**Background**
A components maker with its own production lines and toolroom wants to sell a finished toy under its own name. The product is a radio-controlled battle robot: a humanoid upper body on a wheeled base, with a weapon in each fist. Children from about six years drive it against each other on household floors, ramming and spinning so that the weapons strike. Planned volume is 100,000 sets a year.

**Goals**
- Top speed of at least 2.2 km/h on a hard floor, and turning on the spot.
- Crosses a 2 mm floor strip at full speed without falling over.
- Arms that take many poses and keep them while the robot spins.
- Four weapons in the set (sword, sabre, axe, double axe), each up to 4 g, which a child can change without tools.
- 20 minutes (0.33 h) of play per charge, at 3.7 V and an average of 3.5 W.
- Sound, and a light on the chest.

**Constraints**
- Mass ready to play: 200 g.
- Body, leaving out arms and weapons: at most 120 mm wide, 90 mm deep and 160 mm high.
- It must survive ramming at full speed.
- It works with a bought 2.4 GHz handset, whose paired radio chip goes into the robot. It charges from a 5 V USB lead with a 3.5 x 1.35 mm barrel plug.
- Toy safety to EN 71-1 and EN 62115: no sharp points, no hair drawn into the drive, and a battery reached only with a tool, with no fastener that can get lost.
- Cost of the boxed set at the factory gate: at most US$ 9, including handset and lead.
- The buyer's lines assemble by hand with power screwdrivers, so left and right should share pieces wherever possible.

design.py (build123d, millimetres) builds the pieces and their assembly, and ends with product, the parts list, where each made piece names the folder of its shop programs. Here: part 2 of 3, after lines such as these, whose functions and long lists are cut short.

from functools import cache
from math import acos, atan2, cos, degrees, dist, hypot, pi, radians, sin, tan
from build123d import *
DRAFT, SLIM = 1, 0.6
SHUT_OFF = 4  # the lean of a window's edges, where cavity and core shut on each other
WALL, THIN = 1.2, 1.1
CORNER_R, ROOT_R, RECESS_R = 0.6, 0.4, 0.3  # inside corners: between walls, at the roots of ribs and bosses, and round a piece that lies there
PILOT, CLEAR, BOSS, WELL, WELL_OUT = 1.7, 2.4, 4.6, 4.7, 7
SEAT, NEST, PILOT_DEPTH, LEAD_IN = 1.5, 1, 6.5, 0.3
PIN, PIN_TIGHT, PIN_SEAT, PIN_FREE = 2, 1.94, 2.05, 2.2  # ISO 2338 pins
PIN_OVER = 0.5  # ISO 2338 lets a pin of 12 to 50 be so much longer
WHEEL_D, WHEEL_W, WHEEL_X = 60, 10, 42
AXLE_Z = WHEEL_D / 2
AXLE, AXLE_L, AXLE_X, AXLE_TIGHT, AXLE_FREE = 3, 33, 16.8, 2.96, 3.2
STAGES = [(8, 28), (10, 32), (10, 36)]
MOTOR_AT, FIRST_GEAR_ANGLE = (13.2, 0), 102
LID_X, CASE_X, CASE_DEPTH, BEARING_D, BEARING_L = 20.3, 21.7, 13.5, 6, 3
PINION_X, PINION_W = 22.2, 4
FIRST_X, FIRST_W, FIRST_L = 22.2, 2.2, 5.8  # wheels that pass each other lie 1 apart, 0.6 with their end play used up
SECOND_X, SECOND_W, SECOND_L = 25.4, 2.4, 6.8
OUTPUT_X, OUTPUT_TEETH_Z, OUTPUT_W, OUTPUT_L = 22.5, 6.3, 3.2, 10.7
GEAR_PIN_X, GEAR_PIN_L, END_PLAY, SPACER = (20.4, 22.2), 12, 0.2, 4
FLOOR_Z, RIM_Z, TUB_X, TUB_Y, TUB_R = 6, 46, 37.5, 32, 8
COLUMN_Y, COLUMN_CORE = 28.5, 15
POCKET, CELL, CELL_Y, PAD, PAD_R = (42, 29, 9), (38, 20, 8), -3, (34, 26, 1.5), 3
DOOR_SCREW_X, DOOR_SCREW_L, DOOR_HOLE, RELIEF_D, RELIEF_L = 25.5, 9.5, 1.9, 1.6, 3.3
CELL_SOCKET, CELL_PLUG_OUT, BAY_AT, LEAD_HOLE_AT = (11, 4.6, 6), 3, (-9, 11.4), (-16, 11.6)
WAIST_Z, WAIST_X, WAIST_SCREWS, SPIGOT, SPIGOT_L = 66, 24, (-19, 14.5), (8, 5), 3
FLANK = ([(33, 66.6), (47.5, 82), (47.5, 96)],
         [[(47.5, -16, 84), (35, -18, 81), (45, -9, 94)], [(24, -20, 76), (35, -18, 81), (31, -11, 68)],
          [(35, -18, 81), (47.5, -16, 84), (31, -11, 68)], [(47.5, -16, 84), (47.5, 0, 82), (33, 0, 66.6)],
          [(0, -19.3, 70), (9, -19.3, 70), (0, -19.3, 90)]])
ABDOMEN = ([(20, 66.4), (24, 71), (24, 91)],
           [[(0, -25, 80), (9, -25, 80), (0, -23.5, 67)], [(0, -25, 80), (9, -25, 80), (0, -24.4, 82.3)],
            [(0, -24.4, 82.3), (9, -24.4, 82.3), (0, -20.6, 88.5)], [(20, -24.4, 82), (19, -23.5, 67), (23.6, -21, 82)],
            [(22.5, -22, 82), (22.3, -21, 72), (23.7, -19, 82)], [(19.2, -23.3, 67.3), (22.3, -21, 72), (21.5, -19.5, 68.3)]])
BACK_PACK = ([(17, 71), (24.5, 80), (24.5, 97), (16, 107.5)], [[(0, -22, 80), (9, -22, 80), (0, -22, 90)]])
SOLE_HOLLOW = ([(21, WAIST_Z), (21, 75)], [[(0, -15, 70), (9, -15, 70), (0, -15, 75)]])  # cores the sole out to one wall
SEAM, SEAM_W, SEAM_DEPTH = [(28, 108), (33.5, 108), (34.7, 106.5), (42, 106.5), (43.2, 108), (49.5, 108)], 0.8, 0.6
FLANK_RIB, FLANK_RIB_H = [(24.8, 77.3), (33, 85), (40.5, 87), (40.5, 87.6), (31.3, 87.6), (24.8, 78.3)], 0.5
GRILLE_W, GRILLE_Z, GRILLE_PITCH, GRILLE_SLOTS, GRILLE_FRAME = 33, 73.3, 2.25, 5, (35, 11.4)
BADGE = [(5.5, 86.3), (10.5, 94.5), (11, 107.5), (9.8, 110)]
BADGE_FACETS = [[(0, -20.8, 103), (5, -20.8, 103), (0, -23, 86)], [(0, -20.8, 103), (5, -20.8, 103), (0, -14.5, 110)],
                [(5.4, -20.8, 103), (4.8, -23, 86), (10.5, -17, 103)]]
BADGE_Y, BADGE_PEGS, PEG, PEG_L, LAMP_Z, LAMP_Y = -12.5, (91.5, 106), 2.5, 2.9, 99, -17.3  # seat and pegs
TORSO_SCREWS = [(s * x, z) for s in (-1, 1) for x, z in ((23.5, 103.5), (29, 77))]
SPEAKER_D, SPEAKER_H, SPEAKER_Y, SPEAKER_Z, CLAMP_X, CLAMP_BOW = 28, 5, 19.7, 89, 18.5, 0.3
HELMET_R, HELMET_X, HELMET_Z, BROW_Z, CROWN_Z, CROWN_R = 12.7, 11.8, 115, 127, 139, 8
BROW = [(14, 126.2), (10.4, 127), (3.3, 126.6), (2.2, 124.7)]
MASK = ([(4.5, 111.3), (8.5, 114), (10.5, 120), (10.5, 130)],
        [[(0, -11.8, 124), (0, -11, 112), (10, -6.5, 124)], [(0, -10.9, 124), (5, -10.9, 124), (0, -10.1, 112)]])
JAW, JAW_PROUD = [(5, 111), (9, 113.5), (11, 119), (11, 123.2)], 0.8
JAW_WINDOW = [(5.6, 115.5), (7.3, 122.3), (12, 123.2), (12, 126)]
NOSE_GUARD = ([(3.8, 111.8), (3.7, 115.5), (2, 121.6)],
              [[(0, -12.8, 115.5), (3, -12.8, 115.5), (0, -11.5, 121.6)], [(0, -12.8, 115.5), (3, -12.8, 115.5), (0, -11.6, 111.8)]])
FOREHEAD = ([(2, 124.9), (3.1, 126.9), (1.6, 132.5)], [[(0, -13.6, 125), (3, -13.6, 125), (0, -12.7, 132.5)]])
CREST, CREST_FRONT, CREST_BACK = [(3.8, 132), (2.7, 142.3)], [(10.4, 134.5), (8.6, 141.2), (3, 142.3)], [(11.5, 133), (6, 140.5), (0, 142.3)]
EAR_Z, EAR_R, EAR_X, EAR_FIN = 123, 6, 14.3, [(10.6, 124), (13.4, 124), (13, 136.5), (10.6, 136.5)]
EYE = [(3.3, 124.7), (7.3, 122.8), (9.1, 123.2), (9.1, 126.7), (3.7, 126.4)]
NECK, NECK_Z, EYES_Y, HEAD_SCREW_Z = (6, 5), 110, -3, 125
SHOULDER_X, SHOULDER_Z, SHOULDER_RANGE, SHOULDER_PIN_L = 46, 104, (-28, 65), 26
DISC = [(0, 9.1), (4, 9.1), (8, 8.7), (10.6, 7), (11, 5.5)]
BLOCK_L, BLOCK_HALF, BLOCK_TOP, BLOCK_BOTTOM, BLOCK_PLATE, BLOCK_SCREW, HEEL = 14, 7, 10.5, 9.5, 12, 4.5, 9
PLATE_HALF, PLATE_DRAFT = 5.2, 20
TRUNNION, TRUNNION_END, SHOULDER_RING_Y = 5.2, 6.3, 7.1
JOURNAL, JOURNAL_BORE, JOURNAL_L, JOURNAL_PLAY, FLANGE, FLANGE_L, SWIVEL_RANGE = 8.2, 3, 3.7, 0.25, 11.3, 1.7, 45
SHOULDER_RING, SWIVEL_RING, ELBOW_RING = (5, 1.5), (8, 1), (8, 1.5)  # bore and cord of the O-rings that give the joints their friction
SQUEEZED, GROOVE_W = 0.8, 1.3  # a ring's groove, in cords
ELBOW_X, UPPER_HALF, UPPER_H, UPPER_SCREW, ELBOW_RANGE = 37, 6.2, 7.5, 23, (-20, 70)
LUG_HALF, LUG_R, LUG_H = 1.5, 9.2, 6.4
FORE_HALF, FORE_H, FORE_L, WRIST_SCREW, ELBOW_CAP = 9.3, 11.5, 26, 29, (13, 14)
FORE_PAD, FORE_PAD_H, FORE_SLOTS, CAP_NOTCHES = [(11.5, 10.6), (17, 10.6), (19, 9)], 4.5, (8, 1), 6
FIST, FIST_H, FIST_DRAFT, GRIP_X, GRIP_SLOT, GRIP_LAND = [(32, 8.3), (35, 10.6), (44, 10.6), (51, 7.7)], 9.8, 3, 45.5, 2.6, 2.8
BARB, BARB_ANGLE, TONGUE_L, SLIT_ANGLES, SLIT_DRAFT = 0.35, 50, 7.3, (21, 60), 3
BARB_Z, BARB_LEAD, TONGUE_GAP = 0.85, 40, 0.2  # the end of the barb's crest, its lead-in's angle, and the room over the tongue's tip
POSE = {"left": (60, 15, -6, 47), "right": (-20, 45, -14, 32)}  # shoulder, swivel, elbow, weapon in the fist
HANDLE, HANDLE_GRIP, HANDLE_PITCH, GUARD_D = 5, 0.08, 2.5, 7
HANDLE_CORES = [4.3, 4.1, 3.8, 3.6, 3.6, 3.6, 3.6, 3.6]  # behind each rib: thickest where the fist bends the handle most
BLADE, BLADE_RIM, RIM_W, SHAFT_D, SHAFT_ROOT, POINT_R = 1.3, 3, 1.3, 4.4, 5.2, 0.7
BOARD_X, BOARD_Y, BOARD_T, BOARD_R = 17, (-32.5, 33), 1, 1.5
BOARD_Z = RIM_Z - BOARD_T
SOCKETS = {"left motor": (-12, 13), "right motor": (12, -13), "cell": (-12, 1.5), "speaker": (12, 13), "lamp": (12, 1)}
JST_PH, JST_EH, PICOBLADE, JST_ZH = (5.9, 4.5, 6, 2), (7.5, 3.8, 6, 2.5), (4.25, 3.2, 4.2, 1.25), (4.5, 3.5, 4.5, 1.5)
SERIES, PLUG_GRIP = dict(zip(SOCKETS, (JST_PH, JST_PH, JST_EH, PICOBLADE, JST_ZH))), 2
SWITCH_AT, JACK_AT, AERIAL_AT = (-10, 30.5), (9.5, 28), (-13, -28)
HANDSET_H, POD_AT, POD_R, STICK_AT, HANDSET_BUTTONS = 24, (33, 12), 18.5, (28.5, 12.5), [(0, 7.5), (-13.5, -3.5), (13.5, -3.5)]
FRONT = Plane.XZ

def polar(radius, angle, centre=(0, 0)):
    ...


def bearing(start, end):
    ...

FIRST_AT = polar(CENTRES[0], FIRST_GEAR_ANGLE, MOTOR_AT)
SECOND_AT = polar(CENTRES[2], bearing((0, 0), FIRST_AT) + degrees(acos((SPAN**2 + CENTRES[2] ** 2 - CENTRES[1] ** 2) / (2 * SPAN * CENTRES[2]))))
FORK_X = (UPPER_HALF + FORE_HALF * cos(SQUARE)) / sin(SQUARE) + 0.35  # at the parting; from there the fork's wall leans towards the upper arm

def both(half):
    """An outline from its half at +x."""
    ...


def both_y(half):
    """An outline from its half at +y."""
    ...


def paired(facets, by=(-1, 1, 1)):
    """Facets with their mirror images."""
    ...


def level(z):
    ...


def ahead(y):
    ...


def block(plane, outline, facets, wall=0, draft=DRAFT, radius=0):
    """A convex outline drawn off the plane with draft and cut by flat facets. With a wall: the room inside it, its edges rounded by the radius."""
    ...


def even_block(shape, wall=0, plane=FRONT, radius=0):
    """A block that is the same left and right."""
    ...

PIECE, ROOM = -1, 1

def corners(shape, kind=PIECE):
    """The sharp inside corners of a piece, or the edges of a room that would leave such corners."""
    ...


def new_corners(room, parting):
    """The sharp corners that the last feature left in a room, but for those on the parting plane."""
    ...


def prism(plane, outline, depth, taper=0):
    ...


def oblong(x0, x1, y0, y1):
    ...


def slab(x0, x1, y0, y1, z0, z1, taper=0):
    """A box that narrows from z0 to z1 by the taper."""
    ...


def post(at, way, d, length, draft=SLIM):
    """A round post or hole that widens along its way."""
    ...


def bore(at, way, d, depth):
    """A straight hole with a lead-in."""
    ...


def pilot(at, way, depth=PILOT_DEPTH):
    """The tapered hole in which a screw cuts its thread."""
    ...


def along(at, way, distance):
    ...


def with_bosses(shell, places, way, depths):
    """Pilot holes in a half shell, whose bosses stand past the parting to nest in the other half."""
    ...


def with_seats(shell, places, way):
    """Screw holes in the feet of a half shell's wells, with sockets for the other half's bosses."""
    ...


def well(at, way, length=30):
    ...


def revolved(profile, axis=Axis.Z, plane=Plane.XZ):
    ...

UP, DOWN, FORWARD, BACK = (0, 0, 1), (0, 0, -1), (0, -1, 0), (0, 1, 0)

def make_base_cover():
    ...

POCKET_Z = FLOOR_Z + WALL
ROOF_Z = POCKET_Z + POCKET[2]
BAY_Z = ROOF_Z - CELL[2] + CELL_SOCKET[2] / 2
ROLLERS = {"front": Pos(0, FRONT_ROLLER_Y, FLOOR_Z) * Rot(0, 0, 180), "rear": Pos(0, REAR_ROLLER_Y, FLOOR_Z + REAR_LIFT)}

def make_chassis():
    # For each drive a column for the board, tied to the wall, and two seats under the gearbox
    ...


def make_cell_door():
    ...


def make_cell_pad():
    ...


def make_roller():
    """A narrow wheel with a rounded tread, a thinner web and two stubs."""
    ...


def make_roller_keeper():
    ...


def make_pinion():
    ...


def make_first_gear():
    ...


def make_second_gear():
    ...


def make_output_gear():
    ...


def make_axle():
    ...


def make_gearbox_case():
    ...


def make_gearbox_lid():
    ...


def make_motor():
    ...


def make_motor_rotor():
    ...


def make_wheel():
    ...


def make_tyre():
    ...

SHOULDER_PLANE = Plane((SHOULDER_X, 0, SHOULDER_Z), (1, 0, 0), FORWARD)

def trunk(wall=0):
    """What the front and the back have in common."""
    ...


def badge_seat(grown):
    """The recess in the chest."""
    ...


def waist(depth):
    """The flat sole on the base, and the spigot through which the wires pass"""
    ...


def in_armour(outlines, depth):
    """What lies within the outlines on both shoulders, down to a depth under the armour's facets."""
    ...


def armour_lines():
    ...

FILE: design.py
def arm_way():
    """The opening through which an arm swings. Its upper edge stops the shoulder at the corners of its plate; the sill clears the heel."""
    lean = (PLATE_HALF - (BLOCK_PLATE - BLOCK_TOP) * tan(radians(PLATE_DRAFT))) * tan(radians(SHUT_OFF))
    high, sill = SHOULDER_RANGE[1], -hypot(HEEL, BLOCK_BOTTOM) - 0.4 - lean
    upper = polar(BLOCK_PLATE + lean, high + 90)
    with BuildPart() as part:
        add(block(SHOULDER_PLANE, [(-HEEL, sill), (30, sill), polar(30, high, upper), upper], [ahead(-BLOCK_HALF - 0.4)], draft=SHUT_OFF))
        add(revolved([(0, 0), (DISC[-1][0] + 0.5, 0), *[(r + 0.4, y + 0.3) for r, y in DISC[:0:-1]], (0, DISC[0][1] + 0.3)], Axis(SHOULDER_PLANE.origin, FORWARD),
                     Plane(SHOULDER_PLANE.origin, (1, 0, 0), DOWN)))
        mirror(about=Plane.YZ)
    return part.part


def neck_way():
    return block(FRONT, oblong(-NECK[0] - 0.45, NECK[0] + 0.45, NECK_Z - 3, NECK_Z + 3), [ahead(-NECK[1] - 0.15)], draft=SHUT_OFF)


def torso_half(skin, room, screw_y):
    """Hollows a torso half that faces forward, and gives it the neck, waist and shoulder features"""
    low, (boss_x, boss_z) = SHOULDER_RANGE[0], TORSO_SCREWS[2]
    heel = polar(HEEL - 0.07, low + 180, (SHOULDER_X, SHOULDER_Z))
    stop = [polar(BLOCK_BOTTOM - 2.2, low - 90, heel), (boss_x, boss_z + 0.6), (boss_x, boss_z - 0.6), polar(BLOCK_BOTTOM - 0.9, low - 90, heel)]
    with BuildPart() as hollow:
        add([room, even_block(SOLE_HOLLOW, WALL, radius=CORNER_R)])
        add(prism(FRONT.offset(-screw_y - 2.2), oblong(-2.1, 2.1, WAIST_Z, WAIST_Z + PILOT_DEPTH + 1.2), 10, -DRAFT), mode=Mode.SUBTRACT)
        add(neck_way())
        add(prism(FRONT, oblong(THIN - SPIGOT[0], SPIGOT[0] - THIN, WAIST_Z - 4, WAIST_Z + 4), SPIGOT[1] - THIN, DRAFT))
        add(arm_way())
        add(in_armour([oblong(SEAM[0][0] + 1, SEAM[-1][0] - 2.5, SEAM[2][1] - 0.8, SEAM[0][1] + SEAM_W + 0.8)], SEAM_DEPTH + 1), mode=Mode.SUBTRACT)
        for side in (-1, 1):
            # The trunnion that a shoulder's O-ring grips, with a lead-in
            end = (side * SHOULDER_X, -TRUNNION_END, SHOULDER_Z)
            add([post(end, FORWARD, TRUNNION - 2 * LEAD_IN, LEAD_IN, 45), post(along(end, FORWARD, LEAD_IN), FORWARD, TRUNNION, 2.5, 0),
                 post(along(end, FORWARD, LEAD_IN + 2.5), FORWARD, TRUNNION, 12)], mode=Mode.SUBTRACT)
            # The arm's lower stop: the shoulder's heel meets the edge of a rib, which runs to a screw's boss
            add(prism(FRONT, [(side * x, z) for x, z in stop[::side]], 20, -SLIM), mode=Mode.SUBTRACT)
    with BuildPart() as part:
        add(skin)
        add(hollow.part, mode=Mode.SUBTRACT)
        for side in (-1, 1):
            add(bore((side * SHOULDER_X, -TRUNNION_END, SHOULDER_Z), FORWARD, PIN_SEAT, (SHOULDER_PIN_L + PIN_OVER) / 2 - TRUNNION_END + 0.05), mode=Mode.SUBTRACT)
    return part.part


@cache
def torso_front_skin():
    with BuildPart() as part:
        add([trunk(), even_block(ABDOMEN), waist(22.5)])
        add([rib := prism(FRONT.offset(7), FLANK_RIB, 15) & even_block(FLANK, -FLANK_RIB_H), rib.mirror(Plane.YZ)])
        seat = badge_seat(RECESS_R)
        add([seat.fillet(RECESS_R, seat.edges().group_by(Axis.Y)[-1]), *armour_lines()], mode=Mode.SUBTRACT)
        # The grille: four bars in a sunken frame
        with BuildSketch(FRONT.offset(22)):
            with Locations((0, GRILLE_Z)):
                RectangleRounded(*GRILLE_FRAME, 0.6)
        add(extrude(amount=5, mode=Mode.PRIVATE) - even_block(ABDOMEN, 0.4), mode=Mode.SUBTRACT)
        with BuildSketch(FRONT.offset(22)):
            with Locations((0, GRILLE_Z)), GridLocations(0, GRILLE_PITCH, 1, GRILLE_SLOTS):
                Rectangle(GRILLE_W, 1)
        add(extrude(amount=5, mode=Mode.PRIVATE) - even_block(ABDOMEN, 1.1), mode=Mode.SUBTRACT)
        add(pilot((0, WAIST_SCREWS[0], WAIST_Z), UP), mode=Mode.SUBTRACT)
    return part.part


@cache
def make_torso_front():
    places = [(x, 0, z) for x, z in TORSO_SCREWS]
    with BuildPart() as room:
        add(trunk(WALL))
        add([seat := badge_seat(RECESS_R + WALL), *[post(at, FORWARD, BOSS, 25) for at in places]], mode=Mode.SUBTRACT)
        fillet(new_corners(room, FRONT), ROOT_R)
        add(even_block(ABDOMEN, WALL, radius=CORNER_R) - seat)
        add(prism(FRONT.offset(20), oblong(-GRILLE_FRAME[0] / 2 - 0.6, GRILLE_FRAME[0] / 2 + 0.6, WAIST_Z, GRILLE_Z + GRILLE_FRAME[1] / 2 + 0.6), 5) - even_block(ABDOMEN, 2.1), mode=Mode.SUBTRACT)
        add([post((0, BADGE_Y + PEG_L, z), FORWARD, BOSS + 0.4, PEG_L, 2) for z in BADGE_PEGS], mode=Mode.SUBTRACT)
    with BuildPart() as part:
        add(with_bosses(torso_half(torso_front_skin(), room.part, WAIST_SCREWS[0]), places, FORWARD, [14, 15] * 2))
        add([post((0, BADGE_Y, z), BACK, PEG, PEG_L, 0) for z in BADGE_PEGS], mode=Mode.SUBTRACT)
        add(post((0, BADGE_Y, LAMP_Z), BACK, 7.8, WALL, 0), mode=Mode.SUBTRACT)  # the lamp's plug passes here
    return part.part


@cache
def torso_back_skin():  # faces forward as it is built
    with BuildPart() as part:
        add([trunk(), even_block(BACK_PACK), waist(17)])
        add(prism(FRONT, oblong(-WAIST_X + 7, WAIST_X - 7, WAIST_Z + 1, 75), 18, DRAFT))
        add(armour_lines(), mode=Mode.SUBTRACT)
        add([well((x, 0, z), FORWARD) for x, z in TORSO_SCREWS], mode=Mode.SUBTRACT)
        add(pilot((0, -WAIST_SCREWS[1], WAIST_Z), UP), mode=Mode.SUBTRACT)
    return part.part


@cache
def make_torso_back():
    places = [(x, 0, z) for x, z in TORSO_SCREWS]
    centre, bosses = (0, -SPEAKER_Y, SPEAKER_Z), SPEAKER_H - SPEAKER_Y - CLAMP_BOW
    with BuildPart() as room:
        add([trunk(WALL), even_block(BACK_PACK, WALL, radius=CORNER_R)])
        add([*[post(at, FORWARD, WELL_OUT, 25) for at in places], post(along(centre, BACK, 2), FORWARD, SPEAKER_D + 2.6, 4),
             *[post((side * CLAMP_X, bosses, SPEAKER_Z), FORWARD, BOSS, 7) for side in (-1, 1)]], mode=Mode.SUBTRACT)
        fillet(new_corners(room, FRONT), ROOT_R)
        add([post(centre, BACK, SPEAKER_D + 0.3, 2.5, 2), post(along(centre, FORWARD, 0.8), BACK, SPEAKER_D - 2.5, 1, 0)])
    with BuildPart() as part:
        add(with_seats(torso_half(torso_back_skin(), room.part, -WAIST_SCREWS[1]), places, FORWARD))
        add([pilot((side * CLAMP_X, bosses, SPEAKER_Z), FORWARD, 5.6) for side in (-1, 1)], mode=Mode.SUBTRACT)
        with Locations(Plane(centre, (1, 0, 0), FORWARD)):
            for radius, count in ((0, 1), (4.5, 6), (9, 12)):
                with PolarLocations(radius, count):
                    Cylinder(0.9, 8, mode=Mode.SUBTRACT)
    return part.part


BADGE_PLANE = FRONT.offset(-BADGE_Y)


@cache
def badge_body(wall=0):
    return block(BADGE_PLANE, both(BADGE), paired(BADGE_FACETS), wall, radius=CORNER_R)


def make_badge():
    with BuildPart() as room:
        add(badge_body(THIN))
        add([post((0, BADGE_Y, z), FORWARD, 3.4, 10) for z in BADGE_PEGS], mode=Mode.SUBTRACT)
        add(post((0, LAMP_Y, LAMP_Z), FORWARD, 5.4, 6), mode=Mode.SUBTRACT)
        fillet(corners(room.part, ROOM), ROOT_R)
    with BuildPart() as part:
        add(badge_body())
        add(room.part, mode=Mode.SUBTRACT)
        for z in BADGE_PEGS:
            add([post((0, BADGE_Y, z), BACK, PEG - 0.08, PEG_L, 0), post((0, BADGE_Y + PEG_L, z), BACK, PEG - 0.08, 0.4, -45)])
        add(bore((0, LAMP_Y, LAMP_Z), FORWARD, 3.08, 8), mode=Mode.SUBTRACT)
    return part.part


def make_speaker_clamp():
    # Its screws bow it over the magnet until its ends sit on their bosses; it is drawn flat
    with BuildPart() as part:
        with BuildSketch():
            SlotCenterToCenter(2 * CLAMP_X, 7)
            with GridLocations(2 * CLAMP_X, 0, 2, 1):
                Circle(CLEAR / 2, mode=Mode.SUBTRACT)
        extrude(amount=SEAT)
        add(slab(3.5 - CLAMP_X, CLAMP_X - 3.5, -0.55, 0.55, SEAT, SEAT + 2, 2))
    return part.part


# Head


def helmet(wall=0):
    r = HELMET_R - wall
    with BuildPart() as part:
        with BuildSketch(Plane.YZ) as section:
            Polygon((0, HELMET_Z + wall), (r - 1.8, HELMET_Z + wall + 0.6), (r, BROW_Z - 4), (r, CROWN_Z - wall - 2), (0, CROWN_Z - wall), align=None)
            fillet(section.vertices().group_by(Axis.X)[-1].sort_by(Axis.Y)[-1], CROWN_R - wall)
        revolve(axis=Axis.Z)
        for side in (-1, 1):
            split(bisect_by=Plane((side * (HELMET_X - wall), 0, 0), z_dir=(side, -0.08, 0)), keep=Keep.BOTTOM)
        split(bisect_by=FRONT.offset(-0.5 if wall else 0), keep=Keep.TOP)
    return part.part


def crest(profile, wall=0):
    return even_block((CREST, [[(0, -a[0], a[1]), (1, -a[0], a[1]), (0, -b[0], b[1])] for a, b in zip(profile, profile[1:])]), wall)


def neck(wall=0):
    return even_block(([(NECK[0], NECK_Z - 3.2 - 2 * wall), (NECK[0], HELMET_Z + 4)], [ahead(-NECK[1])]), wall)


def ears_and_neck():  # the ears are centred on the head's parting
    with BuildPart() as part:
        add(revolved([(10.8, EAR_Z), (10.8, EAR_Z + EAR_R), (12.8, EAR_Z + EAR_R), (EAR_X - 0.3, EAR_Z + EAR_R - 2), (EAR_X, EAR_Z)], Axis((0, 0, EAR_Z), (1, 0, 0))))
        split(bisect_by=FRONT, keep=Keep.TOP)
        add(block(FRONT, EAR_FIN, [[(11, -3.5, 126), (13, -3.2, 126), (11, -2, 136.5)]], draft=3))
        mirror(about=Plane.YZ)
        # The neck, with a flange on each side of the torso's wall
        add(neck())
        for low, high in ((NECK_Z - 3.2, NECK_Z - WALL - 0.15), (NECK_Z + 0.05, NECK_Z + 1.6)):
            add(even_block(([(NECK[0] + 1.8, low), (NECK[0] + 1.8, high)], [ahead(-NECK[1] - 1.8)])))
        split(bisect_by=Plane((0, 0, NECK_Z - 3.2), z_dir=(0, tan(radians(SHUT_OFF)), 1)), keep=Keep.TOP)
    return part.part


def ear_hollows():
    return prism(FRONT.offset(-0.4), oblong(WALL - EAR_X, EAR_X - WALL, EAR_Z - 3, EAR_Z + 1), 2.7, 5)


@cache
def head_front_skin():
    with BuildPart() as jaw:
        add(block(FRONT, both(JAW), paired([[(x, y - JAW_PROUD, z) for x, y, z in facet] for facet in MASK[1]])))
        add(prism(FRONT.offset(4), both(JAW_WINDOW), 12), mode=Mode.SUBTRACT)
    with BuildPart() as part:
        add(helmet())
        add(prism(FRONT.offset(3.5), both([(14, 110), *BROW]), 12, -DRAFT), mode=Mode.SUBTRACT)
        add([even_block(MASK), jaw.part, even_block(NOSE_GUARD), even_block(FOREHEAD), crest(CREST_FRONT), ears_and_neck()])
    return part.part


def eye_prisms(depth, play=0):
    with BuildPart() as part:
        with BuildSketch(FRONT.offset(-EYES_Y)):
            Polygon(*EYE, align=None)
            if play:
                offset(amount=-play, kind=Kind.INTERSECTION)
        extrude(amount=depth, dir=FORWARD, taper=DRAFT)
        mirror(about=Plane.YZ)
    return part.part


@cache
def make_head_front():
    tip = (0, EYES_Y - THIN, HEAD_SCREW_Z)
    with BuildPart() as room:
        add(helmet(THIN))
        add(prism(FRONT.offset(3.5 - THIN), oblong(-14, 14, 110, BROW_Z + THIN), 12, -DRAFT), mode=Mode.SUBTRACT)
        add([even_block(MASK, THIN), crest(CREST_FRONT, THIN), neck(THIN), ear_hollows(), eye_prisms(12)])
        add(post(tip, FORWARD, BOSS - 0.2, 9), mode=Mode.SUBTRACT)
    with BuildPart() as part:
        add(head_front_skin())
        add([room.part, pilot(tip, FORWARD, 5.2)], mode=Mode.SUBTRACT)
    return part.part


NAPE = (JAW, [[(0, -9, 118), (5, -9, 118), (0, -7, 111)], [(5, -9, 118), (11, -3, 119), (5, -7, 111)]])


@cache
def head_back_skin():  # faces forward as it is built
    with BuildPart() as part:
        add([helmet(), even_block(NAPE), crest(CREST_BACK), ears_and_neck()])
        add(post((0, -EYES_Y - THIN, HEAD_SCREW_Z), FORWARD, WELL, 20), mode=Mode.SUBTRACT)
    return part.part


@cache
def make_head_back():
    foot = (0, -EYES_Y, HEAD_SCREW_Z)
    with BuildPart() as room:
        add([helmet(THIN), even_block(NAPE, THIN), crest(CREST_BACK, THIN), neck(THIN), ear_hollows()])
    with BuildPart() as part:
        add(head_back_skin())
        add(room.part, mode=Mode.SUBTRACT)
        add([post(foot, FORWARD, WELL_OUT, 5), post(foot, FORWARD, WELL_OUT, 20) & helmet(THIN / 2)])
        add([post(along(foot, FORWARD, THIN), FORWARD, WELL, 20), post(foot, FORWARD, CLEAR, 2, 0)], mode=Mode.SUBTRACT)
        # Two tongues locate the front half
        for side in (-1, 1):
            x, low, high = side * (HELMET_X - THIN - 0.7), BROW_Z + 1, BROW_Z + 4
            add(prism(FRONT.offset(-1.5), oblong(x - 0.5, x + 0.5, low, high), 1.5))
            add(prism(FRONT, oblong(x - 0.5 + min(side, 0), x + 0.5 + max(side, 0), low, high), 9, -DRAFT) & helmet(THIN / 2))
    return part.part


def make_eyes():
    with BuildPart() as part:
        add(eye_prisms(12, 0.12) & even_block(MASK))
        add(prism(FRONT.offset(-EYES_Y), oblong(-9, 9, HEAD_SCREW_Z - 2.6, HEAD_SCREW_Z + 2.6), THIN))
        add(post((0, 0, HEAD_SCREW_Z), FORWARD, CLEAR, 6, 0), mode=Mode.SUBTRACT)
    return part.part


# Arms. Each half lies on its parting plane; both arms use the same pieces.


def limb_block(half_outline, height, bevel=0, wall=0, draft=DRAFT, more=(), z=0, radius=0):
    """A block that is the same on both sides, with its long top edges bevelled."""
    half = max(y for _, y in half_outline)
    facets = [level(height), *more] + ([[(0, half, height - bevel), (1, half, height - bevel), (0, half - bevel, height)]] if bevel else [])
    return block(Plane.XY.offset(z), both_y(half_outline), paired(facets, (1, -1, 1)), wall, draft, radius)


def disc(profile):
    with BuildPart() as part:
        add(revolved(both_y(profile), Axis.Y, Plane.XY).rotate(Axis.Y, 90))
        split(bisect_by=Plane.XY, keep=Keep.TOP)
    return part.part


@cache
def shoulder_skin(top):  # the block is centred on its pin
    height = BLOCK_TOP if top else BLOCK_BOTTOM
    with BuildPart() as part:
        add([disc(DISC), limb_block([(0 if top else -HEEL, BLOCK_HALF + 0.1), (BLOCK_L, BLOCK_HALF + 0.1)], height, 1.5)])
        if top:
            add(limb_block([(2.5, PLATE_HALF), (BLOCK_L - 0.5, PLATE_HALF)], BLOCK_PLATE, draft=PLATE_DRAFT, z=height))
        else:
            add(well((BLOCK_SCREW, 0, 0), UP), mode=Mode.SUBTRACT)
    return part.part


def ring_groove(middle, way, shaft, ring):
    """The groove in a bore that squeezes an O-ring on its shaft"""
    return post(along(middle, way, -GROOVE_W * ring[1] / 2), way, shaft + 2 * SQUEEZED * ring[1], GROOVE_W * ring[1], 0)


SWIVEL_RING_X = BLOCK_L - JOURNAL_L / 2


def shoulder_half(top):
    height, at, inside = BLOCK_TOP if top else BLOCK_BOTTOM, (BLOCK_SCREW, 0, 0), (BLOCK_L - JOURNAL_L - 0.5, 0, 0)
    floor, hub = TRUNNION_END - 0.2, TRUNNION / 2 + SQUEEZED * SHOULDER_RING[1] + THIN
    with BuildPart() as room:
        add([disc([(0, 7.5), (7.6, 7.5), (9.8, 6.05)]), limb_block([(0 if top else -HEEL, BLOCK_HALF), (BLOCK_L - JOURNAL_L + THIN, BLOCK_HALF)], height, 1.5, THIN)])
        add(post(at, UP, BOSS if top else WELL_OUT, 12), mode=Mode.SUBTRACT)
        add([slab(-hub, hub, *sorted((side * (floor - 1), side * 12)), -1, 12, -SLIM) for side in (-1, 1)], mode=Mode.SUBTRACT)
    with BuildPart() as part:
        add(shoulder_skin(top))
        add(room.part, mode=Mode.SUBTRACT)
        # The pin carries the arm. On each side a trunnion of the torso reaches into an O-ring
        add(post((0, -10, 0), BACK, PIN_FREE, 20, 0), mode=Mode.SUBTRACT)
        for side in (-1, 1):
            add([post((0, side * floor, 0), (0, side, 0), TRUNNION + 0.4, 5, 0), ring_groove((0, side * SHOULDER_RING_Y, 0), BACK, TRUNNION, SHOULDER_RING)], mode=Mode.SUBTRACT)
        # The swivel's journal runs on two lands, one on each side of its O-ring, and its flange bears on the whole wall
        add([post(inside, (1, 0, 0), JOURNAL + JOURNAL_PLAY, 5, 0), ring_groove((SWIVEL_RING_X, 0, 0), (1, 0, 0), JOURNAL, SWIVEL_RING)], mode=Mode.SUBTRACT)
    return with_bosses(part.part, [at], UP, [height - THIN]) if top else with_seats(part.part, [at], UP)


def make_shoulder_top():
    return shoulder_half(True)


def make_shoulder_bottom():
    return shoulder_half(False)


@cache
def upper_arm_skin(top):
    start, flange = BLOCK_L + 0.15, BLOCK_L - JOURNAL_L - 0.2
    tip = (0, (BLOCK_HALF - THIN - 0.09) / sin(radians(SWIVEL_RANGE)))
    r, rim = JOURNAL / 2, FLANGE / 2
    with BuildPart() as part:
        with BuildSketch():
            Polygon(*oblong(start, ELBOW_X, -UPPER_HALF, UPPER_HALF), align=None)
            with Locations((ELBOW_X, 0)):
                Circle(UPPER_HALF)
        extrude(amount=UPPER_H, taper=DRAFT)
        chamfer(part.faces().sort_by(Axis.Z)[-1].edges().sort_by(Axis.X)[1:], 1)
        # Journal and flange in the shoulder, and the elbow's stop lug
        add(revolved([(flange - FLANGE_L, 0), (flange - FLANGE_L, rim), (flange, rim), (flange, r), (start + 1, r), (start + 1, 0)], Axis.X, Plane.XY))
        split(bisect_by=Plane.XY, keep=Keep.TOP)
        add(slab(ELBOW_X + 4, ELBOW_X + LUG_R, -LUG_HALF, LUG_HALF, 0, LUG_H, SLIM))
        add(post((ELBOW_X, 0, 0), UP, WELL_OUT + 0.3, UPPER_H + 1), mode=Mode.SUBTRACT)
        # The swivel's stop: each slope of this lug comes to lie on a wall of the shoulder
        eave = polar(3.4, SWIVEL_RANGE - 90, tip)
        add(prism(Plane.YZ.offset(flange - FLANGE_L), both([polar(0.5, SWIVEL_RANGE - 90, tip), eave, (eave[0] + 0.1, 3)]), FLANGE_L))
        if top:
            add(limb_block([(start + 1, 4.4), (ELBOW_X - 11, 4.4)], UPPER_H + 1.4, draft=20, z=UPPER_H))
        else:
            add(well((UPPER_SCREW, 0, 0), UP), mode=Mode.SUBTRACT)
    return part.part


def upper_arm_half(top):
    at = (UPPER_SCREW, 0, 0)
    with BuildPart() as room:
        add(limb_block([(BLOCK_L + 1.2, UPPER_HALF), (ELBOW_X - WELL_OUT / 2 - 0.3, UPPER_HALF)], UPPER_H, 1, THIN))
        add(post((BLOCK_L - JOURNAL_L - 3, 0, 0), (1, 0, 0), JOURNAL_BORE, JOURNAL_L + 6, 0))
        add(post(at, UP, BOSS if top else WELL_OUT, 12), mode=Mode.SUBTRACT)
    with BuildPart() as part:
        add(upper_arm_skin(top))
        add(room.part, mode=Mode.SUBTRACT)
    return with_bosses(part.part, [at], UP, [UPPER_H - 0.5]) if top else with_seats(part.part, [at], UP)


def make_upper_arm_top():
    return upper_arm_half(True)


def make_upper_arm_bottom():
    return upper_arm_half(False)


def forearm_body(wall=0):
    shoulder_bevel = [(FORE_L, 0, FORE_H - 2.5), (FORE_L, 1, FORE_H - 2.5), (FORE_L - 2.5, 0, FORE_H)]
    with BuildPart() as part:
        add(limb_block([(-8.5, 4), (-4, FORE_HALF), (FORE_L - 2, FORE_HALF), (FORE_L, FORE_HALF - 1.2)], FORE_H, 3, wall, more=[shoulder_bevel], radius=CORNER_R))
        add(limb_block(FORE_PAD, FORE_PAD_H, 1.2, wall))
        add(limb_block([(FORE_L - 6, 7.8), (FIST[1][0] + 2, 7.8)], FIST_H - 0.8, 2, wall, radius=CORNER_R))
        add(limb_block(FIST, FIST_H, 0, wall, FIST_DRAFT, radius=CORNER_R))
    return part.part


def keyhole(grown=0):
    """The weapon's socket, slit so that it springs."""
    half = GRIP_SLOT / 2 + grown
    with BuildPart() as part:
        if grown:
            add(post((GRIP_X, 0, -1), UP, HANDLE + 2 * grown, 12, DRAFT))
        else:
            add([post((GRIP_X, 0, -1), UP, HANDLE, 1 + GRIP_LAND, 0), post((GRIP_X, 0, GRIP_LAND), UP, HANDLE, 9)])
        add(slab(GRIP_X, GRIP_X + 9, -half - 0.2, half + 0.2, 11, -1, DRAFT))
    return part.part


@cache
def forearm_skin(top):
    cap = ELBOW_CAP[0 if top else 1]
    with BuildPart() as part:
        add(forearm_body())
        add(revolved([(0, FORE_H - 1), (7.2, FORE_H - 1), (7, cap - 0.8), (5.8, cap), (0, cap)]))
        add([keyhole(), post((GRIP_X, 0, FIST_H), DOWN, HANDLE + 1, 0.5, -45)], mode=Mode.SUBTRACT)
        if top:
            add(limb_block([(9, 4.6), (FORE_L - 4, 4.6)], FORE_H + 0.8, draft=20, z=FORE_H))
            add(post((0, 0, UPPER_H + 0.5), UP, WELL + 1.3, 8, 2), mode=Mode.SUBTRACT)
            # Two slots in the plate, and notches round the elbow's cap
            with BuildSketch(Plane.XY.offset(FORE_H + 0.2)):
                with Locations((FORE_L - 10.5, 0)), GridLocations(0, 3, 1, 2):
                    SlotOverall(*FORE_SLOTS)
            extrude(amount=1, mode=Mode.SUBTRACT)
            with PolarLocations(0, CAP_NOTCHES):
                add(slab(4.5, 7.5, -0.6, 0.6, cap - 0.7, cap + 0.1, -5), mode=Mode.SUBTRACT)
        else:
            add([well((x, 0, 0), UP) for x in (0, WRIST_SCREW)], mode=Mode.SUBTRACT)
            # A barb clicks in between the ribs of the weapon's handle
            root, crest_x = GRIP_X - HANDLE / 2 - 0.1, GRIP_X - HANDLE / 2 + BARB
            add(prism(FRONT.offset(-0.8), [(root, 0), (crest_x, 0), (crest_x, BARB_Z), (root, BARB_Z + (crest_x - root) / tan(radians(BARB_ANGLE)))], 1.6))
    return part.part


def fork_way():
    """The opening under the cheek, in which the upper arm swings."""
    return block(Plane.XY, oblong(-11, FORK_X, -11.5, 11.5), [level(UPPER_H + 0.3)], draft=SHUT_OFF)


def tongue_slits():
    """Two slits free the tongue that carries the barb"""
    near, far = SLIT_ANGLES
    corners_at = ((2.1, near), (4.7, near), (4.7, far), (2.1, far))
    return [prism(Plane.XY, [polar(r, 180 + side * angle, (GRIP_X, 0)) for r, angle in corners_at][::side], TONGUE_L, SLIT_DRAFT) for side in (-1, 1)]

def tongue_tip():
    """Frees the tongue's tip from the other half, and gives the barb its lead-in"""
    wall, reach = GRIP_X - HANDLE / 2, BARB + 0.1
    back, high = wall - THIN - 0.2, TONGUE_GAP + reach / tan(radians(BARB_LEAD))
    profile = [(back, 0), (wall + reach + high * tan(radians(SHUT_OFF)), 0), (wall + reach, high), (wall, TONGUE_GAP), (back, TONGUE_GAP)]
    return prism(FRONT.offset(-1.5), profile, 3)


def forearm_half(top):
    cross_wall = [(FORK_X, 0), (FORK_X + THIN, 0), (FORK_X + THIN + FORE_H * tan(radians(SLIM)), FORE_H), (FORK_X - FORE_H * tan(radians(SHUT_OFF)), FORE_H)]
    places = [(0, 0, 0), (WRIST_SCREW, 0, 0)]
    rib = [(x, x * tan(radians(90 - ELBOW_RANGE[1])) - LUG_HALF / cos(radians(90 - ELBOW_RANGE[1]))) for x in (UPPER_HALF + 1.2, FORK_X + 0.2)]
    with BuildPart() as room:
        add(forearm_body(THIN))
        # The fork: open below the cheek, with a cross wall and the rib that stops the elbow
        add(fork_way())
        add(prism(FRONT.offset(-12), cross_wall, 24), mode=Mode.SUBTRACT)
        add(prism(Plane.XY, both_y(rib), FORE_H, -0.7), mode=Mode.SUBTRACT)
        add([keyhole(THIN), post(places[1], UP, BOSS if top else WELL_OUT, 12)], mode=Mode.SUBTRACT)
        # The ring under the upper arm's eye presses it against the top cheek
        cheek, pad = (UPPER_H + 0.02, 10) if top else (UPPER_H + SQUEEZED * ELBOW_RING[1], ELBOW_RING[0] + 2 * ELBOW_RING[1])
        add([post(places[0], UP, WELL_OUT, cheek), post((0, 0, cheek), UP, pad, 5, 2)], mode=Mode.SUBTRACT)
    with BuildPart() as part:
        add(forearm_skin(top))
        add(room.part, mode=Mode.SUBTRACT)
        if not top:
            add([*tongue_slits(), tongue_tip()], mode=Mode.SUBTRACT)
    return with_bosses(part.part, places, UP, [UPPER_H - 0.7, FIST_H - 2.2]) if top else with_seats(part.part, places, UP)


def make_forearm_top():
    return forearm_half(True)


def make_forearm_bottom():
    return forearm_half(False)


# Weapons: a thin web with a raised rim and ribs on both faces


def shape(outline):
    """A face from corners; a corner with four numbers is reached by an arc through the first two."""
    with BuildSketch() as sketch:
        with BuildLine():
            for a, b in zip(outline[-1:] + outline, outline):
                ThreePointArc(a[-2:], b[:2], b[2:]) if len(b) == 4 else Line(a[-2:], b)
        make_face()
    return sketch.sketch


def blade(outline, ribs=(), holes=(), rim=BLADE_RIM, rib_h=BLADE_RIM - 0.6):
    """One face of it, from the parting plane up."""
    face = shape(outline)
    with BuildPart() as part:
        with BuildSketch():
            # Every point is rounded off, for a child's hands
            add(face)
            offset(amount=-POINT_R)
            offset(amount=POINT_R)
        extrude(amount=rim / 2, dir=UP)
        with BuildSketch(Plane.XY.offset(BLADE / 2)):
            add(face)
            offset(amount=-RIM_W)
        extrude(amount=rim, dir=UP, mode=Mode.SUBTRACT)
        for points in ribs:
            with BuildSketch():
                SlotArc(Edge.make_three_point_arc(*points) if len(points) == 3 else Edge.make_line(*points), 1)
            extrude(amount=rib_h / 2, dir=UP)
        for hole in holes:
            add(prism(Plane.XY, hole, rim), mode=Mode.SUBTRACT)
    return part.part


def handle(shaft=2.5):
    """The ribbed grip, its guard ring and the shaft up to the blade."""
    r, flank, cores = (HANDLE + HANDLE_GRIP) / 2, 0.35, [d / 2 for d in HANDLE_CORES]
    # The neck has the socket's full size from the guard to the first rib, and a radius at each end of the guard
    profile = [(0, shaft), (SHAFT_D / 2 if shaft > 10 else SHAFT_ROOT / 2, shaft), (SHAFT_ROOT / 2, 1.5), (GUARD_D / 2, 1.4), (GUARD_D / 2, 0), (r, 0)]
    for k, core in enumerate(cores):
        y = -k * HANDLE_PITCH
        if k:
            profile += [(cores[k - 1], y - 0.8), (r - flank, y - 0.9), (r, y - 0.9 - flank / tan(radians(BARB_ANGLE)))]
        profile += [(r, y - 1.8), (r - flank, y - 2.2), (core, y - 2.3)]
    with BuildPart() as part:
        with BuildSketch() as section:
            Polygon(*profile, (0, profile[-1][1]), align=None)
            fillet([corner for corner in section.vertices() if min(dist((corner.X, corner.Y), root) for root in (profile[2], profile[5])) < 0.01], 0.5)
        revolve(axis=Axis.Y)
        if shaft > 10:
            with BuildSketch(Plane.XY.offset(1.1)):
                with Locations((0, shaft / 2)):
                    SlotOverall(shaft - 7, 1.4, rotation=90)
            add([groove := extrude(amount=2, mode=Mode.PRIVATE), groove.mirror(Plane.XY)], mode=Mode.SUBTRACT)
    return part.part


def trefoil(y):
    """The ring on an axe's head."""
    with BuildPart() as part:
        with BuildSketch():
            with Locations((0, y)), PolarLocations(1.6, 3, start_angle=90):
                Circle(2.9)
                Circle(1.5, mode=Mode.SUBTRACT)
            with Locations((0, y)):
                Circle(1, mode=Mode.SUBTRACT)
        extrude(amount=1.1)
    return part.part


def mirrored(half):
    """A closed outline with arcs from its half at +x, which starts and ends on the axis."""
    back = [((-b[0], b[1]) if len(b) == 4 else ()) + (-a[-2], a[-1]) for a, b in zip(half, half[1:])]
    return half[1:] + back[::-1]


def make_sword():
    half = [(0, 70), (4.5, 59.5, 10.8, 51), (5.9, 42, 5.2, 33), (6.4, 31.3), (4.4, 28.8), (4.4, 24.5, 5.5, 20.3), (7, 18.3), (5.3, 14.2, 8.3, 10), (15.5, 10.3), (21, 19.3), (24.5, 14.3), (20.8, 1.3), (16.5, 1.3), (15, 2.7), (0, 2.7)]
    ribs = [[(0, 66), (0, 11)]] + [[(side * a, b), (side * c, d)] for side in (-1, 1) for a, b, c, d in ((0, 52.5, 9.5, 51), (0, 32.5, 5.3, 31.3), (0, 20.5, 5.8, 18.3), (3, 6.3, 14, 6.3))]
    with BuildPart() as part:
        add(blade(mirrored(half), ribs))
        add(blade(both([(0, 12.5), (4, 6.3), (2.3, 2)]), rim=BLADE_RIM + 0.8))
        mirror(about=Plane.XY)
        add(handle(3.2))
    return part.part


def make_sabre():
    outline = [(5.2, 66, 9, 56), (1.7, 42.5, 9, 23), (6.6, 17, 11, 9.3), (5.5, 8.2), (0, 15.5), (-6.5, 8.8), (-12.6, 11.3, -17, 15.5), (-7.7, 23.5, -15.5, 33.5), (-10.5, 57, 4.5, 76.5)]
    guard = [(-3.8, 16.8), (2, 17), (6.6, 11), (3, 3), (-3.8, 3), (-7.7, 9.5)]
    ribs = [[(-1.6, 17.3), (-3.5, 40.5), (5.8, 59)], [(-14, 35), (-7, 49.5), (5.6, 59.6)]]
    with BuildPart() as part:
        add(blade(outline, ribs))
        add(blade(guard, [[(-6.6, 9.5), (5.6, 10.4)], [(-0.9, 16.2), (-1.6, 10.1)]], rim=BLADE_RIM + 0.8, rib_h=BLADE_RIM))
        with BuildSketch() as spur:
            Polygon((-10, 5.6), (-4.9, 5.6), (-6.6, 8.7), align=None)
            fillet(spur.vertices().group_by(Axis.X)[0], POINT_R)
        extrude(amount=BLADE_RIM / 2, dir=UP)
        for hole in ([(-5.3, 10.5), (-2.4, 10.7), (-1.8, 15.2), (-3, 15.2)], [(-0.7, 10.8), (4.6, 11.2), (1.2, 15.4), (-0.1, 15.4)]):
            add(prism(Plane.XY, hole, BLADE_RIM), mode=Mode.SUBTRACT)
        mirror(about=Plane.XY)
        add(handle(3.6))
    return part.part


def make_axe():
    outline = [(5, 33.5), (5, 45.5), (-3, 45.5), (-10, 49, -12.5, 60), (-33.5, 37, -10.5, 15.5), (-10.5, 26.5, -2.5, 33.5)]
    ribs = [[(-12.3, 26), (-19, 37), (-11, 49.5)], [(-1.5, 34.2), (-1.5, 44.8)], [(1.5, 34.2), (1.5, 44.8)]]
    with BuildPart() as part:
        add([blade(outline, ribs), trefoil(48.5)])
        with BuildSketch():
            add(loop := shape([(4, 35.5), (10.3, 33.2), (11, 39.5, 10.3, 45.8), (4, 43.5)]))
            offset(amount=-POINT_R)
            offset(amount=POINT_R)
        extrude(amount=1.1, dir=UP)
        with BuildSketch():
            add(loop)
            offset(amount=-RIM_W)
        extrude(amount=BLADE_RIM, dir=UP, mode=Mode.SUBTRACT)
        mirror(about=Plane.XY)
        add(handle(34.5))
    return part.part


def make_double_axe():
    middle = 44.5
    waist_line = [(0, 7.4), (6, 7.7), (10.5, 9.9, 13.2, 14.2), (15.3, 14), (15.3, -14), (13.2, -14.2), (10.5, -9.9, 6, -7.7), (0, -7.4)]
    cheek = [(14.2, -12.7), (16.5, -12.7), (22, -10), (23.8, 0, 22, 10), (16.5, 12.7), (14.2, 12.7)]
    ribs = [[(4, 0), (8.5, 0)], [(8.5, 0), (14.3, 4.5)], [(8.5, 0), (14.3, -4.5)], [(0, -6.7), (0, -3.3)], [(0, 3.3), (0, 6.7)]]
    with BuildPart() as part:
        with Locations((0, middle)):
            add([blade(mirrored(waist_line), ribs, rim=5.6, rib_h=4.8), blade(cheek, rim=5.9)])
        mirror(about=Plane.YZ)
        for size, radius, mode in (((9.4, 7.8), 2.2, Mode.ADD), ((7, 5.4), 1, Mode.SUBTRACT)):
            with BuildSketch(), Locations((0, middle)):
                RectangleRounded(*size, radius)
            extrude(amount=2.8, mode=mode)
        add(trefoil(middle + 11))
        mirror(about=Plane.XY)
        add(handle(middle - 6.5))
    return part.part


# Main board, and bought parts


BOARD_SCREWS = [(0, -COLUMN_Y), (0, COLUMN_Y)]


def make_main_board():
    with BuildPart() as part:
        with BuildSketch():
            with Locations((0, sum(BOARD_Y) / 2)):
                RectangleRounded(2 * BOARD_X, BOARD_Y[1] - BOARD_Y[0], BOARD_R)
            with Locations(*BOARD_SCREWS):
                Circle(CLEAR / 2, mode=Mode.SUBTRACT)
        extrude(amount=BOARD_T)
    return part.part


def tapping_screw(length, shank):
    with BuildPart() as part:
        add(revolved([(0, -length), (0.2, -length), (1.1, 1.76 - length), *shank, (2.1, 0), (2.1, 1.06), (1.4, 1.83), (0, 1.83)]))
        with Locations((0, 0, 1.83)), PolarLocations(0, 2, angular_range=180):
            Box(2.2, 0.5, 2, mode=Mode.SUBTRACT)
    return part.part


def make_screw():
    return tapping_screw(6.5, [(1.1, 0)])


def make_door_screw():
    return tapping_screw(DOOR_SCREW_L, [(1.1, -RELIEF_L), (RELIEF_D / 2, -RELIEF_L), (RELIEF_D / 2, 0)])


def dowel(length):
    with BuildPart() as part:
        Cylinder(PIN / 2, length, align=(Align.CENTER, Align.CENTER, Align.MIN))
        chamfer(part.edges().filter_by(GeomType.CIRCLE), 0.2)
    return part.part


def make_gear_pin():
    return dowel(GEAR_PIN_L)


def make_shoulder_pin():
    return dowel(SHOULDER_PIN_L)


def o_ring(inside, cord):
    with BuildPart() as part:
        Torus((inside + cord) / 2, cord / 2)
    return part.part


def make_shoulder_ring():
    return o_ring(*SHOULDER_RING)


def make_swivel_ring():
    return o_ring(*SWIVEL_RING)


def make_elbow_ring():
    return o_ring(*ELBOW_RING)


def make_cell():
    with BuildPart() as part:
        Box(*CELL, align=(Align.CENTER, Align.CENTER, Align.MIN))
        fillet(part.edges().filter_by(Axis.X), 1.5)
    return part.part


def make_speaker():
    r = SPEAKER_D / 2
    with BuildPart() as part:
        add(revolved([(0, 0.8), (r - 1.5, 0.5), (r - 1.5, 0), (r, 0), (r, 2.3), (7, 2.8), (7, SPEAKER_H), (0, SPEAKER_H)]))
        with Locations((0, -10.3, 2.6)), GridLocations(5, 0, 2, 1):
            Box(2.5, 2.5, 0.8)
    return part.part


def make_lamp():
    with BuildPart() as part:
        add([post((0, 0, 0), UP, 3.8, 1, 0), post((0, 0, 1), UP, 3, 2.66, 0)])
        with Locations((0, 0, 3.66)):
            Sphere(1.5)
        with Locations((0, 0, -2)), GridLocations(2.5, 0, 2, 1):
            Box(0.5, 0.5, 4)
    return part.part


def make_switch():
    with BuildPart() as part:
        add(slab(-4.3, 4.3, -2.2, 2.2, 0, 4.7))
        add([slab(-3, 3, -1, 1.7, 1, 3.7), slab(-2, 2, 1.7, 2.2, 1.25, 3.45)], mode=Mode.SUBTRACT)
    return part.part


def make_switch_knob():
    with BuildPart() as part:
        add([slab(-2, 2, -0.95, 1.65, 1.05, 3.65), slab(-0.95, 0.95, 1.65, 6.2, 1.35, 3.35)])
    return part.part


def make_charge_socket():
    """For a barrel plug 3.5 x 1.35."""
    with BuildPart() as part:
        add(slab(-4, 4, -4.65, 4.65, 0, 5.3))
        add(post((0, 4.65, 2.65), FORWARD, 3.9, 7.5, 0), mode=Mode.SUBTRACT)
        add(post((0, 3.8, 2.65), FORWARD, 1.35, 7, 0))
    return part.part


def header(series):
    """An upright socket of two poles; the slot keys the plug."""
    length, width, height, _ = series
    x, y = length / 2 - 0.5, width / 2 - 0.5
    with BuildPart() as part:
        Box(length, width, height, align=(Align.CENTER, Align.CENTER, Align.MIN))
        add([slab(-x, x, -y, y, 1.2, height), slab(-0.6, 0.6, y, width / 2, 2.5, height)], mode=Mode.SUBTRACT)
    return part.part


def crimp_housing(series):
    """The plug for that socket: its body, key and grip."""
    length, width, height, _ = series
    x, y = length / 2 - 0.48, width / 2 - 0.48
    with BuildPart() as part:
        add([slab(-x, x, -y, y, 1.2, height), slab(-0.5, 0.5, 0, y + 0.43, 2.8, height), slab(-x - 0.43, x + 0.43, -y - 0.43, y + 0.43, height, height + PLUG_GRIP)])
    return part.part


def make_socket():
    return header(JST_PH)


def make_plug():
    return crimp_housing(JST_PH)


def make_supply_socket():
    return header(JST_EH)


def make_supply_plug():
    return crimp_housing(JST_EH)


def make_speaker_socket():
    return header(PICOBLADE)


def make_speaker_plug():
    return crimp_housing(PICOBLADE)


def make_lamp_socket():
    return header(JST_ZH)


def make_lamp_plug():
    return crimp_housing(JST_ZH)


def make_cell_socket():
    """Molex 51006, two poles, on its side; its mouth is at +X, and the slot keys the plug."""
    length, half_y, half_z = CELL_SOCKET[0], CELL_SOCKET[1] / 2, CELL_SOCKET[2] / 2
    with BuildPart() as part:
        add(slab(0, length, -half_y, half_y, -half_z, half_z))
        add([slab(length - 5.5, length, -1.6, 1.6, -2.3, 2.3), slab(length - 4, length, 1.6, half_y, -0.6, 0.6)], mode=Mode.SUBTRACT)
    return part.part


def make_cell_plug():
    """Molex 51005, two poles."""
    with BuildPart() as part:
        add([slab(-5.5, 0, -1.62, 1.62, -2.32, 2.32), slab(-3.7, 0, 1.6, 2.2, -0.5, 0.5), slab(0, CELL_PLUG_OUT, -2.2, 2.2, -2.9, 2.9)])
    return part.part


def cushion(outline, corner, height, edge):
    """A flat shape with rounded corners and edges."""
    with BuildPart() as part:
        with BuildSketch() as plan:
            add(shape(outline))
            fillet(plan.vertices(), corner)
        extrude(amount=height, dir=UP)
        fillet(part.edges().group_by(Axis.Z)[0] + part.edges().group_by(Axis.Z)[-1], edge)
    return part.part


def make_handset():
    top = HANDSET_H
    with BuildPart() as part:
        # One side: grip, pod with its stick and studs, and shoulder key
        add(cushion([(26, 10), (22.5, -22, 33, -46), (54, -53), (60, -22, 48, 10)], 7, top - 1, 6))
        with BuildSketch(Plane.XY.offset(top - 1.5)):
            with Locations(*[(49.5, -17 - 7 * k) for k in range(3)]):
                SlotOverall(5, 1.6, rotation=50)
        extrude(amount=1, mode=Mode.SUBTRACT)
        add(cushion([(12, 23), (42, 20), (41, 31), (30, 37.5, 16, 39)], 3, top + 1, 2))
        with Locations(POD_AT):
            add(revolved([(0, 2), (POD_R - 3, 2), (POD_R, 5), (POD_R, top + 1), (POD_R - 1.5, top + 2.5), (0, top + 2.5)]))
            with Locations((0, 0, top + 2)), PolarLocations(POD_R - 5, 5, start_angle=-64, angular_range=128, endpoint=True):
                Sphere(1.8, rotation=(0, 90, 0))
        with Locations((*STICK_AT, top)):
            add(revolved([(0, 0), (12, 0), (12, 3.5), (10, 5), (4, 5), (4, 8), (7.5, 9), (7.5, 11), (5, 12), (0, 12)]))
        mirror(about=Plane.YZ)
        # The middle: shield with three arcs, buttons, window and aerial stub
        add(cushion(both([(7, -25), (11, -17), (21, -10), (30, 5), (18, 38.5)]), 3, top, 2.5))
        add(prism(Plane.XY.offset(top), both([(0, 16), (10, 22), (12, 36)]), 1.5, 25))
        with BuildSketch(Plane.XY.offset(top + 1)):
            for half, y in ((7, 31.5), (5, 27), (3, 23)):
                SlotArc(Edge.make_three_point_arc((-half, y), (0, y + half / 5), (half, y)), 1.2)
        extrude(amount=1, dir=UP, mode=Mode.SUBTRACT)
        add([post((*at, top), UP, 8, 2, -15) for at in HANDSET_BUTTONS])
        with BuildSketch(Plane.XY.offset(top)):
            with Locations((0, -11.5)):
                SlotOverall(13, 4, rotation=90)
        extrude(amount=0.8)
        add([prism(Plane.XY.offset(7), both([(10, 37), (7.5, 45)]), 10), post((0, 44, 12), BACK, 7, 5.5, -5)])
        with Locations((0, 49, 12)):
            Sphere(2.8)
    return part.part


def make_usb_plug():
    """USB-A; it points along -X."""
    with BuildPart() as part:
        add(slab(-22, 0, -7.5, 7.5, 0, 7))
        fillet(part.edges().filter_by(Axis.X), 2)
        add([slab(-34, -22, -6, 6, 1.25, 5.75), post((0, 0, 3.5), (1, 0, 0), 6, 8, -7)])
        add(slab(-34, -25, -5.7, 5.7, 3.5, 5.45), mode=Mode.SUBTRACT)
    return part.part


def make_barrel_plug():
    """Barrel plug 3.5 x 1.35, right-angled; it points along +Y."""
    with BuildPart() as part:
        add([post((-16, -5, 3.5), BACK, 7, 11, 0), post((-16, 6, 3.5), BACK, 3.5, 9.5, 0), post((0, 0, 3.5), (-1, 0, 0), 4, 16, 4)])
        add(post((-16, 7, 3.5), BACK, 1.35, 8.5, 0), mode=Mode.SUBTRACT)
    return part.part


# Places

SIDES = {"left": Location(), "right": Rot(0, 0, 180)}
DRIVE = {side: turn * Pos(0, 0, AXLE_Z) * Location(Plane.YZ) for side, turn in SIDES.items()}
FLIP = Rot(180, 0, 0)


def meshing(at, turn, teeth, other_at, other_teeth):
    """The angle of a gear that meshes with the one at the first place."""
    line = bearing(at, other_at)
    return line + 180 + 180 / other_teeth + (line - turn) * teeth / other_teeth


FIRST_TURN = meshing(MOTOR_AT, 0, STAGES[0][0], FIRST_AT, STAGES[0][1])
SECOND_TURN = meshing(FIRST_AT, FIRST_TURN, STAGES[1][0], SECOND_AT, STAGES[1][1])
OUTPUT_TURN = meshing(SECOND_AT, SECOND_TURN, STAGES[2][0], (0, 0), STAGES[2][1])
HAND = {"left": 1, "right": -1}
SHOULDER = {side: SIDES[side] * Pos(SHOULDER_X, 0, SHOULDER_Z) * Rot(0, -POSE[side][0], 0) for side in SIDES}
UPPER_ARM = {side: SHOULDER[side] * Rot(HAND[side] * POSE[side][1], 0, 0) for side in SIDES}
FOREARM = {side: UPPER_ARM[side] * Pos(ELBOW_X, 0, 0) * Rot(0, 0, HAND[side] * (POSE[side][2] - 90)) for side in SIDES}
WEAPON = {side: FOREARM[side] * Pos(GRIP_X, 0, FIST_H) * Rot(0, 0, POSE[side][3]) * Location(Plane.YZ) for side in SIDES}
BOARD = Pos(0, 0, BOARD_Z)
ON_BOARD = lambda at: Pos(*at, RIM_Z)
CONNECTORS = {name: ON_BOARD(at) for name, at in SOCKETS.items()}


def pointing(at, way):
    """A screw's place, from the middle of its head's face and the way its tip points."""
    return Location(Plane(at, z_dir=-Vector(way)))


ARM_SCREW = lambda x: pointing((x, 0, -NEST - SEAT), UP)

if __name__ == "__main__":
    screw, wheel, tyre, axle, socket, plug = make_screw(), make_wheel(), make_tyre(), make_axle(), make_socket(), make_plug()
    case, lid, motor, rotor, gear_pin = make_gearbox_case(), make_gearbox_lid(), make_motor(), make_motor_rotor(), make_gear_pin()
    pinion, first_gear, second_gear, output_gear = make_pinion(), make_first_gear(), make_second_gear(), make_output_gear()
    shoulder_top, shoulder_bottom, shoulder_pin = make_shoulder_top(), make_shoulder_bottom(), make_shoulder_pin()
    upper_top, upper_bottom, forearm_top, forearm_bottom = make_upper_arm_top(), make_upper_arm_bottom(), make_forearm_top(), make_forearm_bottom()
    shoulder_ring, swivel_ring, elbow_ring = make_shoulder_ring(), make_swivel_ring(), make_elbow_ring()
    roller, keeper, drives, clamp_y = make_roller(), make_roller_keeper(), DRIVE.values(), SPEAKER_Y - SPEAKER_H
    assembly = Compound(children=[
        Location() * make_chassis(),  # Chassis-1
        Location() * make_base_cover(),  # Base cover-1
        Pos(0, 0, FLOOR_Z) * make_cell_door(),  # Cell door-1
        Pos(0, 0, POCKET_Z) * make_cell_pad(),  # Cell pad-1
        Pos(0, CELL_Y, ROOF_Z - CELL[2]) * make_cell(),  # Cell-1
        Pos(*BAY_AT, BAY_Z) * make_cell_socket(),  # Cell socket-1
        Pos(*BAY_AT, BAY_Z) * Pos(CELL_SOCKET[0], 0, 0) * make_cell_plug(),  # Cell plug-1
        *[at * Rot(0, 90, 0) * roller for at in ROLLERS.values()],  # Roller
        *[at * keeper for at in ROLLERS.values()],  # Roller keeper
        *[at * Pos(0, 0, CASE_X) * case for at in drives],  # Gearbox case
        *[at * Pos(0, 0, LID_X) * lid for at in drives],  # Gearbox lid
        *[at * Pos(*MOTOR_AT, LID_X) * motor for at in drives],  # Motor
        *[at * Pos(*MOTOR_AT, LID_X) * rotor for at in drives],  # Motor rotor
        *[at * Pos(*MOTOR_AT, PINION_X) * pinion for at in drives],  # Pinion
        *[at * Pos(*FIRST_AT, FIRST_X) * Rot(0, 0, FIRST_TURN) * first_gear for at in drives],  # First gear
        *[at * Pos(*SECOND_AT, SECOND_X) * Rot(0, 0, SECOND_TURN) * second_gear for at in drives],  # Second gear
        *[at * Pos(0, 0, OUTPUT_X) * Rot(0, 0, OUTPUT_TURN) * output_gear for at in drives],  # Output gear
        *[at * Pos(*centre, x) * gear_pin for at in drives for centre, x in zip((FIRST_AT, SECOND_AT), GEAR_PIN_X)],  # Gear pin
        *[at * Pos(0, 0, AXLE_X) * axle for at in drives],  # Axle
        *[at * Pos(0, 0, WHEEL_X) * wheel for at in drives],  # Wheel
        *[at * Pos(0, 0, WHEEL_X) * tyre for at in drives],  # Tyre
        BOARD * make_main_board(),  # Main board-1
        ON_BOARD(SWITCH_AT) * make_switch(),  # Switch-1
        ON_BOARD(SWITCH_AT) * Pos(1, 0, 0) * make_switch_knob(),  # Switch knob-1
        ON_BOARD(JACK_AT) * make_charge_socket(),  # Charge socket-1
        *[CONNECTORS[f"{side} motor"] * socket for side in SIDES],  # Socket
        *[CONNECTORS[f"{side} motor"] * plug for side in SIDES],  # Plug
        CONNECTORS["cell"] * make_supply_socket(),  # Supply socket-1
        CONNECTORS["cell"] * make_supply_plug(),  # Supply plug-1
        CONNECTORS["speaker"] * make_speaker_socket(),  # Speaker socket-1
        CONNECTORS["speaker"] * make_speaker_plug(),  # Speaker plug-1
        CONNECTORS["lamp"] * make_lamp_socket(),  # Lamp socket-1
        CONNECTORS["lamp"] * make_lamp_plug(),  # Lamp plug-1
        Location() * make_torso_front(),  # Torso front-1
        SIDES["right"] * make_torso_back(),  # Torso back-1
        Location() * make_badge(),  # Badge-1
        Location(Plane((0, LAMP_Y + 1, LAMP_Z), (1, 0, 0), FORWARD)) * make_lamp(),  # Lamp-1
        Location(Plane((0, SPEAKER_Y, SPEAKER_Z), (1, 0, 0), FORWARD)) * make_speaker(),  # Speaker-1
        Location(Plane((0, clamp_y, SPEAKER_Z), (1, 0, 0), FORWARD)) * make_speaker_clamp(),  # Speaker clamp-1
        Location() * make_head_front(),  # Head front-1
        SIDES["right"] * make_head_back(),  # Head back-1
        Location() * make_eyes(),  # Eyes-1
        *[Location(Plane((x, SHOULDER_PIN_L / 2, SHOULDER_Z), z_dir=FORWARD)) * shoulder_pin for x in (SHOULDER_X, -SHOULDER_X)],  # Shoulder pin
        *[at * shoulder_top for at in SHOULDER.values()],  # Shoulder top
        *[at * FLIP * shoulder_bottom for at in SHOULDER.values()],  # Shoulder bottom
        *[at * upper_top for at in UPPER_ARM.values()],  # Upper arm top
        *[at * FLIP * upper_bottom for at in UPPER_ARM.values()],  # Upper arm bottom
        *[at * forearm_top for at in FOREARM.values()],  # Forearm top
        *[at * FLIP * forearm_bottom for at in FOREARM.values()],  # Forearm bottom
        *[at * Pos(0, side * SHOULDER_RING_Y, 0) * Rot(90, 0, 0) * shoulder_ring for at in SHOULDER.values() for side in (-1, 1)],  # Shoulder ring
